**Background**

Barbers, and people who shave at home in the traditional way, want a folding straight razor with one permanent blade that they can strop and hone for years. We plan to sell about 200 a year, as a fine hand tool that is also a pleasure to own.

**Goals**

- At least 55 mm of straight cutting edge, with an included edge angle of 12 to 18 degrees. The user hones it flat on an ordinary stone, without a guide.
- The edge lasts a barber's working day with stropping alone.
- The blade swings at least 270 degrees from shut.
- It stays at any angle the user leaves it, whether the blade or the handle is the part being held. One finger starts it moving with no more than 4 N.
- If the joint wears loose, it can be tightened with simple hand tools.
- The handle looks traditional: dark at both ends, pale in the middle, with fine bright lines where the colours meet. The back of the blade carries some ornament, which must not hinder honing or stropping.

**Constraints**

- Folded length no more than 180 mm, thickness no more than 15 mm anywhere, mass no more than 120 g.
- When shut, the edge lies at least 2 mm inside the handle's outline and at least 1 mm from anything solid. This must still hold when a hand squeezes the shut razor with 50 N anywhere along the back of the blade.
- The razor is used wet, with soap, then rinsed, dried and oiled. Water must be able to run out of the handle.
- Choice of processes and suppliers is open.

The designer's answer:

**What the hand asks of it**

Three cases decide this razor. In the shave, the edge angle must come right without a guide. In the hand, the joint must hold two different weights and still give way to a finger. In the pocket or drawer, 50 N on the back of the shut blade must not bring the edge against anything. The worst place for that push is the point, about 113 mm from the pivot.

**Blade: let the back set the angle**

If the blade lies on the stone on its edge and on a ridge near its back, thickness and width fix the angle. I take a blade 24 mm wide with the ridge 21.8 mm from the edge. The brief's 12 to 18 degrees then allows a back 4.6 to 6.9 mm thick. I choose 6 mm: 2 × atan(3 / 21.8) = 15.7 degrees.

A plain flat-sided wedge would give the same angle. It would add only about 10 g, so mass doesn't rule it out, but every honing would have to cut the full 21.8 mm of each face. I grind each side hollow with an 80 mm radius instead. The stone then meets only the ridge and a 1.2 mm bevel, behind which the steel is 0.33 mm thick. The straight edge is 65 mm long. It starts 10 mm beyond the place where the hollow begins to run out, so the thick shoulder can hang off the stone.

The steel is O1 tool steel, hardened to about 60 HRC. It takes a fine edge but rusts if it is put away wet, which I accept because the user dries and oils it.

**Handle: brass inside, colour outside**

The simplest handle is two plain plastic sides. They fail at the closing stop, described below, where the pressure reaches 48 MPa, about what acetate yields at. Using the full 15 mm of thickness wouldn't help, because the overlap with the blade sets the contact area.

So each side is a 0.8 mm liner of C260 brass with three acetate covers glued and pinned outside it, 2.5 mm high at the crown. The end covers are black and the middle one cream; I call them horn and bone after their colours. At each joint stand a 0.6 mm brass strip and a 0.8 mm strip of red phenolic laminate, which I call fibre.

A tapered acetate wedge, 4 mm thick at its pin, closes the wide end. Its inner face is an arc of 117 mm radius about the pivot, which leaves the point over 2.5 mm of room.

**A joint that holds and keeps holding**

The blade weighs about 46 g, centred 57 mm from the pivot, so it exerts 0.026 N m. The handle, about 52 g at 65 mm, exerts 0.033. Friction has to beat the larger figure.

Plain flat washers under a tight pin would do it on the first day. But 130 N stretches a 2.4 mm pin, 11.3 mm long, by only 130 × 11.3 / (4.52 × 125,000) = 0.003 mm, so that much wear would free the joint. I use bought DIN 137 M2.5 wave washers, one each side of the shank, pressed flat. As the joint beds in, each keeps pressing, with a force that falls from about 100 N to nothing over about 0.3 mm.

With a friction coefficient of 0.15, the torque is 2 × 0.15 × 130 N × 2.28 mm = 0.09 N m. With the springs alone (about 100 N) and oil (0.10) it is 0.045, still above 0.033. It falls to 0.033 after about 0.08 mm of wear at each washer, and then the pin must be tightened. At the end of the tail, 31 mm out, 0.09 N m takes 2.9 N, or 3.7 N when the finger also lifts the blade's weight.

A screw would be easy to tighten, but the blade drags on it both ways at every shave and it would need locking. A nickel silver pin peened over at both ends takes up the scatter of the whole stack, and a few taps tighten it later.

The squeeze must not pass through plastic, which creeps: the pin's head alone would press on it with 41 MPa. Two nickel silver collars, 4.4 mm in diameter, therefore pass through the covers and stand on the liners. The stack is metal throughout.

**Where the shut blade lands**

A stop pin across the slot is the obvious answer. But the tail sweeps a circle of just over 31 mm, so the pin must stand outside it, and there the underside of the shut shank is already about 1 mm above the handle's rim. The pin would have almost nothing round it.

Letting the thick shoulder jam between the liners also stops the blade, but each hard squeeze would pry at the glued wedge.

Instead the shank tapers from 6 mm at the shoulder to 3.5 mm at the pivot, while the slot is 4.5 mm wide at the pivot and 4 mm at the wedge. From about 21 to 29 mm from the pivot the shank is wider than the slot, by up to 0.55 mm a side. I cut a seat into each liner's upper rim there, to the shape of the shank's square underside. The push meets it squarely.

With 50 N at the point, the seats carry 50 × 113 / 26.5 = 213 N on 4.4 mm², or 48 MPa. C260 sheet takes that: it yields at about 75 MPa even fully annealed, and above 300 MPa half hard. The pivot carries the difference, 163 N.

**Making 200 a year**

Dies and moulds don't pay at this number, so everything starts as sheet, slab or rod.

- **Blade:** laser-cut, milled soft, hardened, then ground. About 0.5 mm a side stays in the hollows until after the quench, so the edge is over 1 mm thick when it is hardened. The hollow ends in a 6 mm radius for the wheel's corner.
- **Liners and strips:** laser-cut from stock sheet. Each strip has one outline through its thickness, so it fits either side when turned over.
- **Covers and wedge:** milled from slab. The covers have flat backs and a small upright land at the rim instead of a feather edge.
- **Pins:** cut from rod and peened. The cover pins are brass in the horn and copper in the bone.
- **Collars:** turned from bar.

**Putting it together**

Four pins stand in each liner and guide the covers while the glue sets, with the strips between them. The pins are peened and filed flush. The two sides and the wedge are then paired on temporary pins and sanded as one.

Next, the wedge pin and the pivot pin go into the far side. The wedge and a washer follow, then the blade, the second washer and the near side. The wedge pin is peened and filed. The collars go on last, and the pivot is peened at each end in turn while I feel the friction. Honing and stropping finish the razor.

**Check against the brief**

- **Edge length and angle:** met, 65 mm and 15.7 degrees.
- **Edge life over a working day:** to be tested.
- **Swing:** met, 304 degrees. There is no hard stop at that end; the shank's taper comes to bear between the lower rims.
- **Holding any angle, 4 N to start:** to be tested. The estimates are 0.045 to 0.09 N m and up to 3.7 N, but they rest on an assumed squeeze, friction and spring force, and the washers' size (6 mm across, 0.5 mm thick) must be confirmed with the supplier.
- **Tightening:** to be tested with the friction. The price of a peened pin is that the blade comes out only by destroying it.
- **Looks:** met, with dark ends, a pale middle, brass and red lines, and seven scallops with nicks along the back.
- **Ornament clear of honing and stropping:** not yet met. The scallops stop 0.1 mm behind the ridge, but the two nicks nearest the point run slightly past it, because the back drops there. Those two must be cut shallower before release, so that the ridge stays whole.
- **Folded length:** met, about 163 mm.
- **Thickness:** met, 12.7 mm over the pivot's heads.
- **Mass:** met, about 100 g.
- **Edge when shut:** met. It lies about 4 mm inside the outline at its closest, 2 mm from each liner and over 2.5 mm from the wedge. Under 50 N, play in the pivot lowers its heel end by less than 0.2 mm.
- **Drainage:** met, since the slot is open along both rims as far as the wedge.

design.py (build123d, millimetres) builds the pieces and their assembly, and ends with product, the parts list, where each made piece names the folder of its shop programs. Its other words: bodies: what moves as one, the first standing still; joins: how the copies of a body hold; joints: a tree, each at 0 in the pose drawn; holds_by: the pair that keeps a setting, or hand, or load; stops: copies that meet at the end of a range; order: each copy with the way it comes from, and how far; show: about six seconds of the product at work; stands: false if it is held, hung or bolted down; set: formed after fitting; yearly: how many are made in a year; spec: the ratings, loads, sizes and flows of such a product.

FILE: design.py
"""Folding straight razor: a hollow-ground blade on a peened pivot, between brass-lined scales of horn and bone."""
import functools
import math

from build123d import *


# Blade. Origin on the pivot, x toward the tail, y toward the spine, z = 0 midway between the sides.
BLADE_T = 6  # at the spine, a quarter of the width
SHANK_T, TAIL_T = 3.5, 2.5  # under the washers, and at the tail's end
BLADE_W = 24
SPINE_Y = 7
EDGE_Y = SPINE_Y - BLADE_W
POINT = [(-113, EDGE_Y), (-114, -5), (-113, 1.3), (-110, 4.5), (-105, 6.2), (-95, SPINE_Y)]
SHANK_TOP = [(-33, SPINE_Y), (-20, 6), (-8, 4.4), (0, 3.2), (8, -0.8), (15, -3.5), (22, -4.1), (29.5, -2.2)]
TAIL_END = (31.2, -3.8)
SHANK_UNDER = [(29.5, -7), (21, -8.6), (10, -7.3), (-3, -5), (-16, -2.7), (-33, -0.7)]
HEEL = [(-35.8, -3.3), (-37.3, -9.2), (-42, -15), (-48, EDGE_Y)]
RIDGE_Y = 4.8  # where the hollow ends; the hone lies on the ridge and the edge
HONE_W = 1.2  # width of the edge's bevel
HONE_ANGLE = math.degrees(math.atan(BLADE_T / 2 / (RIDGE_Y - EDGE_Y)))
WHEEL_R = 80  # radius of the hollow
PLUNGE_X, PLUNGE_R = -38, 6  # the wheel's round corner runs out at the shoulder
BACK_Y, BACK_ANGLE = RIDGE_Y + 0.3, 30  # bevel of the spine
BACK_W = 3  # the bevel's slope runs on past the spine
BACK_X, BACK_R, BACK_TURN = -40, 150, 8  # it swings off the shank here
# x and z of the side: it tapers from the shoulder, is parallel under the washers, and tapers again along the tail
FLANK = [(-32.5, BLADE_T / 2), (-15, SHANK_T / 2), (9, SHANK_T / 2), (32, TAIL_T / 2)]
CLEAR_X = -120  # cuts along the blade start beyond its point
FILE_ANGLE, FILE_REACH = 45, 2.1  # filework is cut aslant across the spine's corners
FILE_PITCH, NICK_GAP = 12.5, 3
SCALLOP_W, SCALLOP_R, NICK_W = 4.4, 1.5, 1
SCALLOPS = [-93.5 + i * FILE_PITCH for i in range(7)]
NICKS = [-104, -99] + [x + (FILE_PITCH + side * NICK_GAP) / 2 for x in SCALLOPS[:-1] for side in (-1, 1)]

# Handle. Origin on the pivot, z = 0 between liner and covers; the far side mirrors the near one
LINER_T = 0.8
COVER_H = 2.5
WEDGE_PIN_X, END_PIN_X, BONE_PINS_X, NOSE_PIN_X = -123, -98, (-78, -45), -25
# From the wide end to the nose: x and y of the middle line, and half the width.
HANDLE = [(-133, 3.1, 10.6), (WEDGE_PIN_X, 0.6, 10.9), (END_PIN_X, -4.5, 10.4), (BONE_PINS_X[0], -6.9, 9.7), (BONE_PINS_X[1], -8, 8.8),
          (NOSE_PIN_X, -6.1, 7.9), (-11, -3.1, 7.1), (0, 0, 6.2), (4.5, 1.1, 5.1), (7.5, 1.7, 3.3), (10, 2.2, 0.8)]
END_TIP, NOSE_TIP = (-131.3, 2.7), (9.4, 2.1)
STATIONS = 48
END_DROP, END_POWER, NOSE_POWER = 0.7, 28, 14  # how far, and how late, the crown rolls down at the wide end and the nose
CROWN_LAP = 0.4  # the crown is wider than the outline, which leaves an upright land at the rim
MIDDLE = {x: (x, y) for x, y, _ in HANDLE}
WIDE_JOINT, SLIM_JOINT = (-88.4, -5.8, -5), (-33.2, -7.1, 183)  # x, y and lean between brass and fibre, facing the bone
BRASS_T, FIBRE_T = 0.6, 0.8
GLUE = 0.05  # each of the three glue lines of a joint
HORN_AT, BONE_AT = -BRASS_T - GLUE, FIBRE_T + 2 * GLUE  # the covers' ends, from the joint

# Pins and small parts
HOLE_D, PIN_D = 1.7, 1.6  # cover pins and wedge pin; peening swells the rod to fill its hole
PIVOT_HOLE_D, PIVOT_D = 2.5, 2.4
PIN_END_D = 2.6
COVER_SINK, LINER_SINK = 60, 90  # angles of the countersinks that the ends are peened into
COLLAR_D, COLLAR_R = 4.4, 0.4
COLLAR_T, COLLAR_HOLE_D = 2.6, 4.5  # the collar passes through the horn and stands on the liner, so the pivot squeezes only metal
HEAD_D, HEAD_H = 3.2, 0.7
# DIN 137 M2.5 wave washers, stainless. Peened flat with 130 N, they hold 0.09 N m. As the joint wears, their own spring (100 N, 0.3 of travel each)
# still holds 0.07 N m, or 0.045 oiled; the handle's weight exerts 0.033 and the blade's 0.026
WASHER_D, WASHER_HOLE_D, WASHER_T = 6, 2.7, 0.5
WEDGE_T, WEDGE_R = 4, 117  # thickness at its pin; its inner face clears the point

# The shut stop: the slot is narrower than the shoulder, so the shank's square underside lands on a seat in each liner's rim,
# 8 long and up to 0.55 wide. The hollow is then 0.25 clear of the liners, and the edge lies 4 inside the handle
SHUT_ANGLE = -5  # blade to the handle
SEAT_FROM, SEAT_TO, SEAT_R = 18.5, 32, 1  # from the pivot, and the radius of its corner
SLOT = SHANK_T + 2 * WASHER_T
TILT = math.degrees(math.atan((SLOT - WEDGE_T) / 2 / -WEDGE_PIN_X))  # the slot narrows toward the wedge
SCALE_Z = SLOT / 2 + LINER_T
PIVOT_GRIP = 2 * (SCALE_Z + COLLAR_T)
WEDGE_GRIP = WEDGE_T + 2 * (LINER_T + COVER_H)
HANDLE_ANGLE, BLADE_ANGLE = -35, -21.2
SHUT, OPEN = SHUT_ANGLE - BLADE_ANGLE, -288


def tan(degrees):
    return math.tan(math.radians(degrees))


def across(x, y, lean):
    """An upright plane across the handle."""
    return Plane((x, y, 0), Vector(0, 1).rotate(Axis.Z, lean), Vector(1, 0).rotate(Axis.Z, lean))


def wheel_centre():
    """y and z of the hollow's axis: its arc runs from the top of the edge's bevel to the ridge."""
    low, high = Vector(EDGE_Y + HONE_W, HONE_W * tan(HONE_ANGLE)), Vector(RIDGE_Y, BLADE_T / 2)
    chord = high - low
    centre = low + chord / 2 + chord.normalized().rotate(Axis.Z, 90) * math.sqrt(WHEEL_R**2 - chord.length**2 / 4)
    return centre.X, centre.Y


@functools.cache
def blade_outline():
    with BuildSketch() as outline:
        with BuildLine():
            Spline(*POINT, tangents=[(-0.1, 1), (1, 0)])
            Line(POINT[-1], SHANK_TOP[0])
            top = Spline(*SHANK_TOP, tangents=[(1, 0), (1, 0.25)])
            under = Spline(*SHANK_UNDER, tangents=[(-1, -0.7), (-1, 0.1)])
            heel = Spline(*HEEL, tangents=[(-0.15, -1), (-1, 0)])
            Spline(top @ 1, TAIL_END, under @ 0, tangents=[top % 1, under % 0])
            Spline(under @ 1, heel @ 0, tangents=[under % 1, heel % 0], tangent_scalars=[1.2, 1.2])
            Line(HEEL[-1], POINT[0])
        make_face()
    return outline.sketch


def notch_plane(x):
    """Square to the notch at x, where its floor enters the blade's side."""
    rim = blade_outline().wire().intersect(Axis((x, 0, 0), (0, 1, 0)))
    return Plane((x, max(v.Y for v in rim) - FILE_REACH, BLADE_T / 2), (1, 0, 0), (0, -1, tan(FILE_ANGLE)))


def make_blade():
    side = BLADE_T / 2
    with BuildPart() as hollow:
        with BuildSketch(Plane.YZ.offset(PLUNGE_X + PLUNGE_R)):
            with Locations(wheel_centre()):
                Circle(WHEEL_R)
        extrude(amount=CLEAR_X - PLUNGE_X - PLUNGE_R)
        fillet(hollow.faces().sort_by(Axis.X)[-1].edges(), PLUNGE_R)
    with BuildPart() as edge_bevel:
        with BuildSketch(Plane.YZ.offset(PLUNGE_X)):
            Polygon((EDGE_Y, 0), (EDGE_Y + 2 * HONE_W, 2 * HONE_W * tan(HONE_ANGLE)), (EDGE_Y, side), align=None)
        extrude(amount=CLEAR_X - PLUNGE_X)
    with BuildPart() as back_bevel:
        with BuildLine() as path:
            run = Line((CLEAR_X, BACK_Y), (BACK_X, BACK_Y))
            JernArc(run @ 1, run % 1, BACK_R, BACK_TURN)
        with BuildSketch(Plane.YZ.offset(CLEAR_X)):
            Polygon((BACK_Y - 1, side + tan(BACK_ANGLE)), (BACK_Y + BACK_W, side - BACK_W * tan(BACK_ANGLE)), (BACK_Y + BACK_W, side + 1), align=None)
        sweep(path=path.wire())
    with BuildPart() as taper:
        with BuildSketch(Plane.XZ):
            Polygon(*FLANK, (FLANK[-1][0], side), align=None)
        extrude(amount=BLADE_W, both=True)
    with BuildPart() as filework:
        with BuildSketch(*map(notch_plane, SCALLOPS)), Locations((0, 2)):
            RectangleRounded(SCALLOP_W, 4, SCALLOP_R)
        with BuildSketch(*map(notch_plane, NICKS)), Locations((0, 2)):
            SlotOverall(4, NICK_W, rotation=90)
        extrude(amount=-4)
    with BuildPart() as blade:
        extrude(blade_outline(), amount=side, both=True)
        Hole(PIVOT_HOLE_D / 2)
        for cut in (hollow, edge_bevel, back_bevel, taper, filework):
            add([cut.part, cut.part.mirror(Plane.XY)], mode=Mode.SUBTRACT)
    return blade.part


def stations():
    """Even sections along the handle: plane, half width and height of the crown."""
    guide, rows = Edge.make_spline([Vector(row) for row in HANDLE]), []
    for t in (i / STATIONS for i in range(STATIONS + 1)):
        (x, y, half), way = guide @ t, guide % t
        drop = END_DROP * (2 * t - 1) ** (END_POWER if t < 0.5 else NOSE_POWER)
        rows.append((across(x, y, math.degrees(math.atan2(way.Y, way.X))), half, COVER_H * (1 - drop)))
    return rows


@functools.cache
def handle_outline():
    upper, lower = ([plane.from_local_coords((way * half, 0)) for plane, half, _ in stations()[1:-1]] for way in (1, -1))
    with BuildSketch() as outline:
        with BuildLine():
            Spline(*upper, NOSE_TIP, *reversed(lower))
            ThreePointArc(lower[0], END_TIP, upper[0])
        make_face()
    return outline.sketch


@functools.cache
def crown():
    """The pillow that covers and spacers share."""
    with BuildPart() as pillow:
        for plane, half, high in stations():
            with BuildSketch(plane):
                Ellipse(half + CROWN_LAP, high)
        loft()
        extrude(handle_outline(), amount=2 * COVER_H, mode=Mode.INTERSECT)
    return pillow.part


def handed(piece, far):
    return piece.mirror(Plane.XY) if far else piece


def make_liner(far=False):
    with BuildSketch() as seat:
        add(blade_outline(), rotation=SHUT_ANGLE)
        Circle(SEAT_TO, mode=Mode.INTERSECT)
        Circle(SEAT_FROM, mode=Mode.SUBTRACT)
        split(bisect_by=Plane.YZ, keep=Keep.BOTTOM)
        fillet(seat.vertices().sort_by(Axis.Y)[0], SEAT_R)
    with BuildPart() as liner:
        extrude(handle_outline() - seat.sketch, amount=-LINER_T)
        Hole(PIVOT_HOLE_D / 2)
        with Locations(MIDDLE[WEDGE_PIN_X]):
            Hole(HOLE_D / 2)
        with Locations(*[Location((*MIDDLE[x], -LINER_T), (180, 0, 0)) for x in (END_PIN_X, *BONE_PINS_X, NOSE_PIN_X)]):
            CounterSinkHole(HOLE_D / 2, PIN_END_D / 2, counter_sink_angle=LINER_SINK)
    return handed(liner.part, far)


def make_cover(cuts, pins):
    """The crown between joints, drilled for its pins."""
    with BuildPart() as cover:
        add(crown())
        for plane, keep in cuts:
            split(bisect_by=plane, keep=keep)
        with Locations(*[(*MIDDLE[x], COVER_H) for x in pins]):
            CounterSinkHole(HOLE_D / 2, PIN_END_D / 2, counter_sink_angle=COVER_SINK)
    return cover.part


def make_end_cover(far=False):
    return handed(make_cover([(across(*WIDE_JOINT).offset(HORN_AT), Keep.BOTTOM)], (WEDGE_PIN_X, END_PIN_X)), far)


def make_middle_cover(far=False):
    return handed(make_cover([(across(*joint).offset(BONE_AT), Keep.TOP) for joint in (WIDE_JOINT, SLIM_JOINT)], BONE_PINS_X), far)


def make_nose_cover(far=False):
    with BuildPart() as cover:
        add(make_cover([(across(*SLIM_JOINT).offset(HORN_AT), Keep.BOTTOM)], [NOSE_PIN_X]))
        Hole(COLLAR_HOLE_D / 2)
    return handed(cover.part, far)


def make_spacer(joint, thickness):
    """The crown's section at a joint, cut from sheet; turned over, it fits the far side."""
    plane = across(*joint)
    with BuildPart() as spacer:
        extrude(plane.to_local_coords(section(crown(), plane, mode=Mode.PRIVATE).face()), amount=thickness, dir=(0, 0, 1))
    return spacer.part


def make_wedge():
    """Tapered spacer with the handle's outline, one face on z = 0"""
    with BuildPart() as wedge:
        with BuildSketch():
            add(handle_outline())
            Circle(WEDGE_R, mode=Mode.SUBTRACT)
        extrude(amount=2 * WEDGE_T)
        split(bisect_by=Plane((WEDGE_PIN_X, 0, WEDGE_T), z_dir=(-tan(2 * TILT), 0, 1)), keep=Keep.BOTTOM)
        with Locations(MIDDLE[WEDGE_PIN_X]):
            Hole(HOLE_D / 2)
    return wedge.part


def flush_pin(bottom, top, bottom_sink):
    """Plain rod as peened: it fills its hole and a countersink at each end."""
    r, end = HOLE_D / 2, PIN_END_D / 2
    with BuildPart() as pin:
        with BuildSketch(Plane.XZ):
            Polygon((0, bottom), (end, bottom), (r, bottom + (end - r) / tan(bottom_sink / 2)),
                    (r, top - (end - r) / tan(COVER_SINK / 2)), (end, top), (0, top), align=None)
        revolve(axis=Axis.Z)
    return pin.part


def make_cover_pin():
    return flush_pin(-LINER_T, COVER_H, LINER_SINK)


def make_wedge_pin():
    return flush_pin(-WEDGE_GRIP / 2, WEDGE_GRIP / 2, COVER_SINK)


def make_pivot_pin():
    """As peened: the two heads squeeze collars, liners and washers onto the shank."""
    z = PIVOT_GRIP / 2
    with BuildPart() as pin:
        with BuildSketch(Plane.XZ):
            with BuildLine():
                Polyline((0, z + HEAD_H), (0, 0), (PIVOT_D / 2, 0), (PIVOT_D / 2, z), (HEAD_D / 2, z))
                TangentArc((0, z + HEAD_H), (HEAD_D / 2, z), tangent=(1, 0))
            make_face()
        revolve(axis=Axis.Z)
        mirror(about=Plane.XY)
    return pin.part


def make_collar():
    with BuildPart() as collar:
        with BuildSketch():
            Circle(COLLAR_D / 2)
        extrude(amount=COLLAR_T)
        fillet(collar.edges().sort_by(Axis.Z)[-1], COLLAR_R)
        Hole(PIVOT_HOLE_D / 2)
    return collar.part


def make_thrust_washer():
    """A wave washer, pressed flat."""
    with BuildPart() as washer:
        with BuildSketch():
            Circle(WASHER_D / 2)
            Circle(WASHER_HOLE_D / 2, mode=Mode.SUBTRACT)
        extrude(amount=WASHER_T)
    return washer.part


PIVOT = Location((0, 0, PIVOT_GRIP / 2 + HEAD_H), HANDLE_ANGLE)
NEAR = PIVOT * Pos(0, 0, SCALE_Z) * Rot(0, -TILT, 0)
FAR = PIVOT * Pos(0, 0, -SCALE_Z) * Rot(0, TILT, 0)
OVER = Rot(0, 180, 0)


def spacer_places(joint, start, thickness):
    """Near and far; the spacer stands on edge, from start toward the bone."""
    place = across(*joint).offset(start).location
    return [NEAR * place, FAR * place * Pos(0, 0, thickness) * Rot(180, 0, 0)]


def pin_places(xs):
    return [scale * Pos(*MIDDLE[x]) * turn for scale, turn in ((NEAR, Rot()), (FAR, OVER)) for x in xs]


if __name__ == "__main__":
    wide_brass, slim_brass = make_spacer(WIDE_JOINT, BRASS_T), make_spacer(SLIM_JOINT, BRASS_T)
    wide_fibre, slim_fibre = make_spacer(WIDE_JOINT, FIBRE_T), make_spacer(SLIM_JOINT, FIBRE_T)
    cover_pin, collar, washer = make_cover_pin(), make_collar(), make_thrust_washer()
    assembly = Compound(children=[
        FAR * make_liner(far=True),  # Far liner-1
        NEAR * make_liner(),  # Near liner-1
        FAR * make_end_cover(far=True),  # Far end cover-1
        NEAR * make_end_cover(),  # Near end cover-1
        FAR * make_middle_cover(far=True),  # Far middle cover-1
        NEAR * make_middle_cover(),  # Near middle cover-1
        FAR * make_nose_cover(far=True),  # Far nose cover-1
        NEAR * make_nose_cover(),  # Near nose cover-1
        *[place * wide_brass for place in spacer_places(WIDE_JOINT, -BRASS_T, BRASS_T)],  # Wide brass spacer
        *[place * slim_brass for place in spacer_places(SLIM_JOINT, -BRASS_T, BRASS_T)],  # Slim brass spacer
        *[place * wide_fibre for place in spacer_places(WIDE_JOINT, GLUE, FIBRE_T)],  # Wide fibre spacer
        *[place * slim_fibre for place in spacer_places(SLIM_JOINT, GLUE, FIBRE_T)],  # Slim fibre spacer
        *[place * cover_pin for place in pin_places((END_PIN_X, NOSE_PIN_X))],  # Horn pin
        *[place * cover_pin for place in pin_places(BONE_PINS_X)],  # Bone pin
        FAR * Pos(0, 0, LINER_T) * make_wedge(),  # Wedge-1
        PIVOT * Pos(*MIDDLE[WEDGE_PIN_X]) * make_wedge_pin(),  # Wedge pin-1
        PIVOT * Rot(0, 0, BLADE_ANGLE) * make_blade(),  # Blade-1
        *[PIVOT * turn * Pos(0, 0, SHANK_T / 2) * washer for turn in (Rot(), OVER)],  # Thrust washer
        *[PIVOT * turn * Pos(0, 0, SCALE_Z) * collar for turn in (Rot(), OVER)],  # Collar
        PIVOT * make_pivot_pin(),  # Pivot pin-1
    ])


def scale_joins(side, n):
    """Glue and peened pins of one scale; n is 1 for the near side and 2 for the far."""
    liner, end, middle, nose = (f"{side} {name}-1" for name in ("liner", "end cover", "middle cover", "nose cover"))
    glued = [(end, liner), (middle, liner), (nose, liner), ("Wedge-1", liner)]
    for size, horn in (("Wide", end), ("Slim", nose)):
        brass, fibre = f"{size} brass spacer-{n}", f"{size} fibre spacer-{n}"
        glued += [(horn, brass), (brass, fibre), (fibre, middle), (brass, liner), (fibre, liner)]
    peened = [(f"Horn pin-{2 * n - 1}", end), (f"Horn pin-{2 * n}", nose), (f"Bone pin-{2 * n - 1}", middle), (f"Bone pin-{2 * n}", middle),
              ("Wedge pin-1", end), ("Pivot pin-1", f"Collar-{n}")]
    return [[*pair, "glue"] for pair in glued] + [[*pair, "stake"] for pair in peened]


def scale_group(side, n, out):
    """The pins stand in the liner and guide the covers while the glue sets. They are then peened, and the two scales
    and the wedge, paired on slave pins, are sanded flush and buffed as one."""
    laid = [[f"{kind} pin-{k}" for kind in ("Horn", "Bone") for k in (2 * n - 1, 2 * n)], [f"{side} middle cover-1"],
            [f"Wide fibre spacer-{n}", f"Slim fibre spacer-{n}"], [f"Wide brass spacer-{n}", f"Slim brass spacer-{n}"],
            [f"{side} end cover-1", f"{side} nose cover-1"]]
    return {"group": f"{side} scale", "steps": [{"put": [f"{side} liner-1"]}, *({"put": copies, "from": list(out), "travel": 10} for copies in laid)]}


UP, DOWN = [0, 0, 1], [0, 0, -1]
HORN, BONE, FIBRE = "#0b0d12 plastic", "#e6c896 plastic", "#b81c1c plastic"
product = {
    "name": "Straight razor",
    "yearly": 200,
    "pieces": {
        "Blade": {"folder": "blade", "material": "tool steel O1", "finish": "steel"},
        "Near liner": {"folder": "near_liner", "material": "brass C260", "finish": "brass"},
        "Far liner": {"folder": "far_liner", "material": "brass C260", "finish": "brass"},
        "Near end cover": {"folder": "near_end_cover", "material": "acetate", "finish": HORN},
        "Far end cover": {"folder": "far_end_cover", "material": "acetate", "finish": HORN},
        "Near middle cover": {"folder": "near_middle_cover", "material": "acetate", "finish": BONE},
        "Far middle cover": {"folder": "far_middle_cover", "material": "acetate", "finish": BONE},
        "Near nose cover": {"folder": "near_nose_cover", "material": "acetate", "finish": HORN},
        "Far nose cover": {"folder": "far_nose_cover", "material": "acetate", "finish": HORN},
        "Wide brass spacer": {"folder": "wide_brass_spacer", "material": "brass C260", "finish": "brass"},
        "Slim brass spacer": {"folder": "slim_brass_spacer", "material": "brass C260", "finish": "brass"},
        "Wide fibre spacer": {"folder": "wide_fibre_spacer", "material": "phenolic laminate", "finish": FIBRE},
        "Slim fibre spacer": {"folder": "slim_fibre_spacer", "material": "phenolic laminate", "finish": FIBRE},
        "Horn pin": {"folder": "horn_pin", "material": "brass C260", "finish": "brass", "set": True},
        "Bone pin": {"folder": "bone_pin", "material": "copper", "finish": "#54402f patina", "set": True},  # its end tarnishes after peening and has no coat
        "Wedge": {"folder": "wedge", "material": "acetate", "finish": HORN},
        "Wedge pin": {"folder": "wedge_pin", "material": "brass C260", "finish": "brass", "set": True},
        "Thrust washer": {"bought": "DIN137 M2.5", "finish": "stainless steel"},
        "Collar": {"folder": "collar", "material": "nickel silver", "finish": "nickel silver"},
        "Pivot pin": {"folder": "pivot_pin", "material": "nickel silver", "finish": "nickel silver", "set": True},
    },
    "bodies": {"handle": ["Far liner-1"], "blade": ["Blade-1"]},
    "joins": scale_joins("Near", 1) + scale_joins("Far", 2),
    "joints": [{"name": "swing", "type": "hinge", "on": "handle", "moves": "blade", "at": list(PIVOT.position), "axis": UP,
                "range": [OPEN, SHUT], "holds_by": ["Thrust washer-1", "Blade-1"]}],
    # Shut, the shank lies on the liners' seats. Open there is no hard stop: the shank's taper comes to bear between the liners
    "stops": [{"joint": "swing", "at": at, "between": ["Blade-1", "Near liner-1"]} for at in (SHUT, OPEN)],
    "order": [scale_group("Far", 2, -Plane(FAR).z_dir), scale_group("Near", 1, Plane(NEAR).z_dir),
              {"put": ["@Far scale"]},
              # Both pins go in first: they line up washers, blade and scales while the wedge's glue sets
              *({"put": copies, "from": UP, "travel": 20} for copies in (
                  ["Wedge pin-1", "Pivot pin-1"], ["Wedge-1", "Thrust washer-2"], ["Blade-1"], ["Thrust washer-1"], ["@Near scale"])),
              {"put": ["Collar-1"], "from": UP, "travel": 10},
              {"put": ["Collar-2"], "from": DOWN, "travel": 10}],
    "show": [{"move": {"swing": SHUT}, "seconds": 0.8}, {"move": {"swing": SHUT - 180}, "seconds": 1.8},
             {"move": {"swing": SHUT - 270}, "seconds": 1.2}, {"move": {"swing": 0}, "seconds": 2.2}],
    "stands": False,  # held in the hand
    "spec": {"size": [129, 123, None], "grams": 100,
             "loads": [{"joint": "swing", "newtons": 50}]},  # a firm squeeze on the shut blade
}
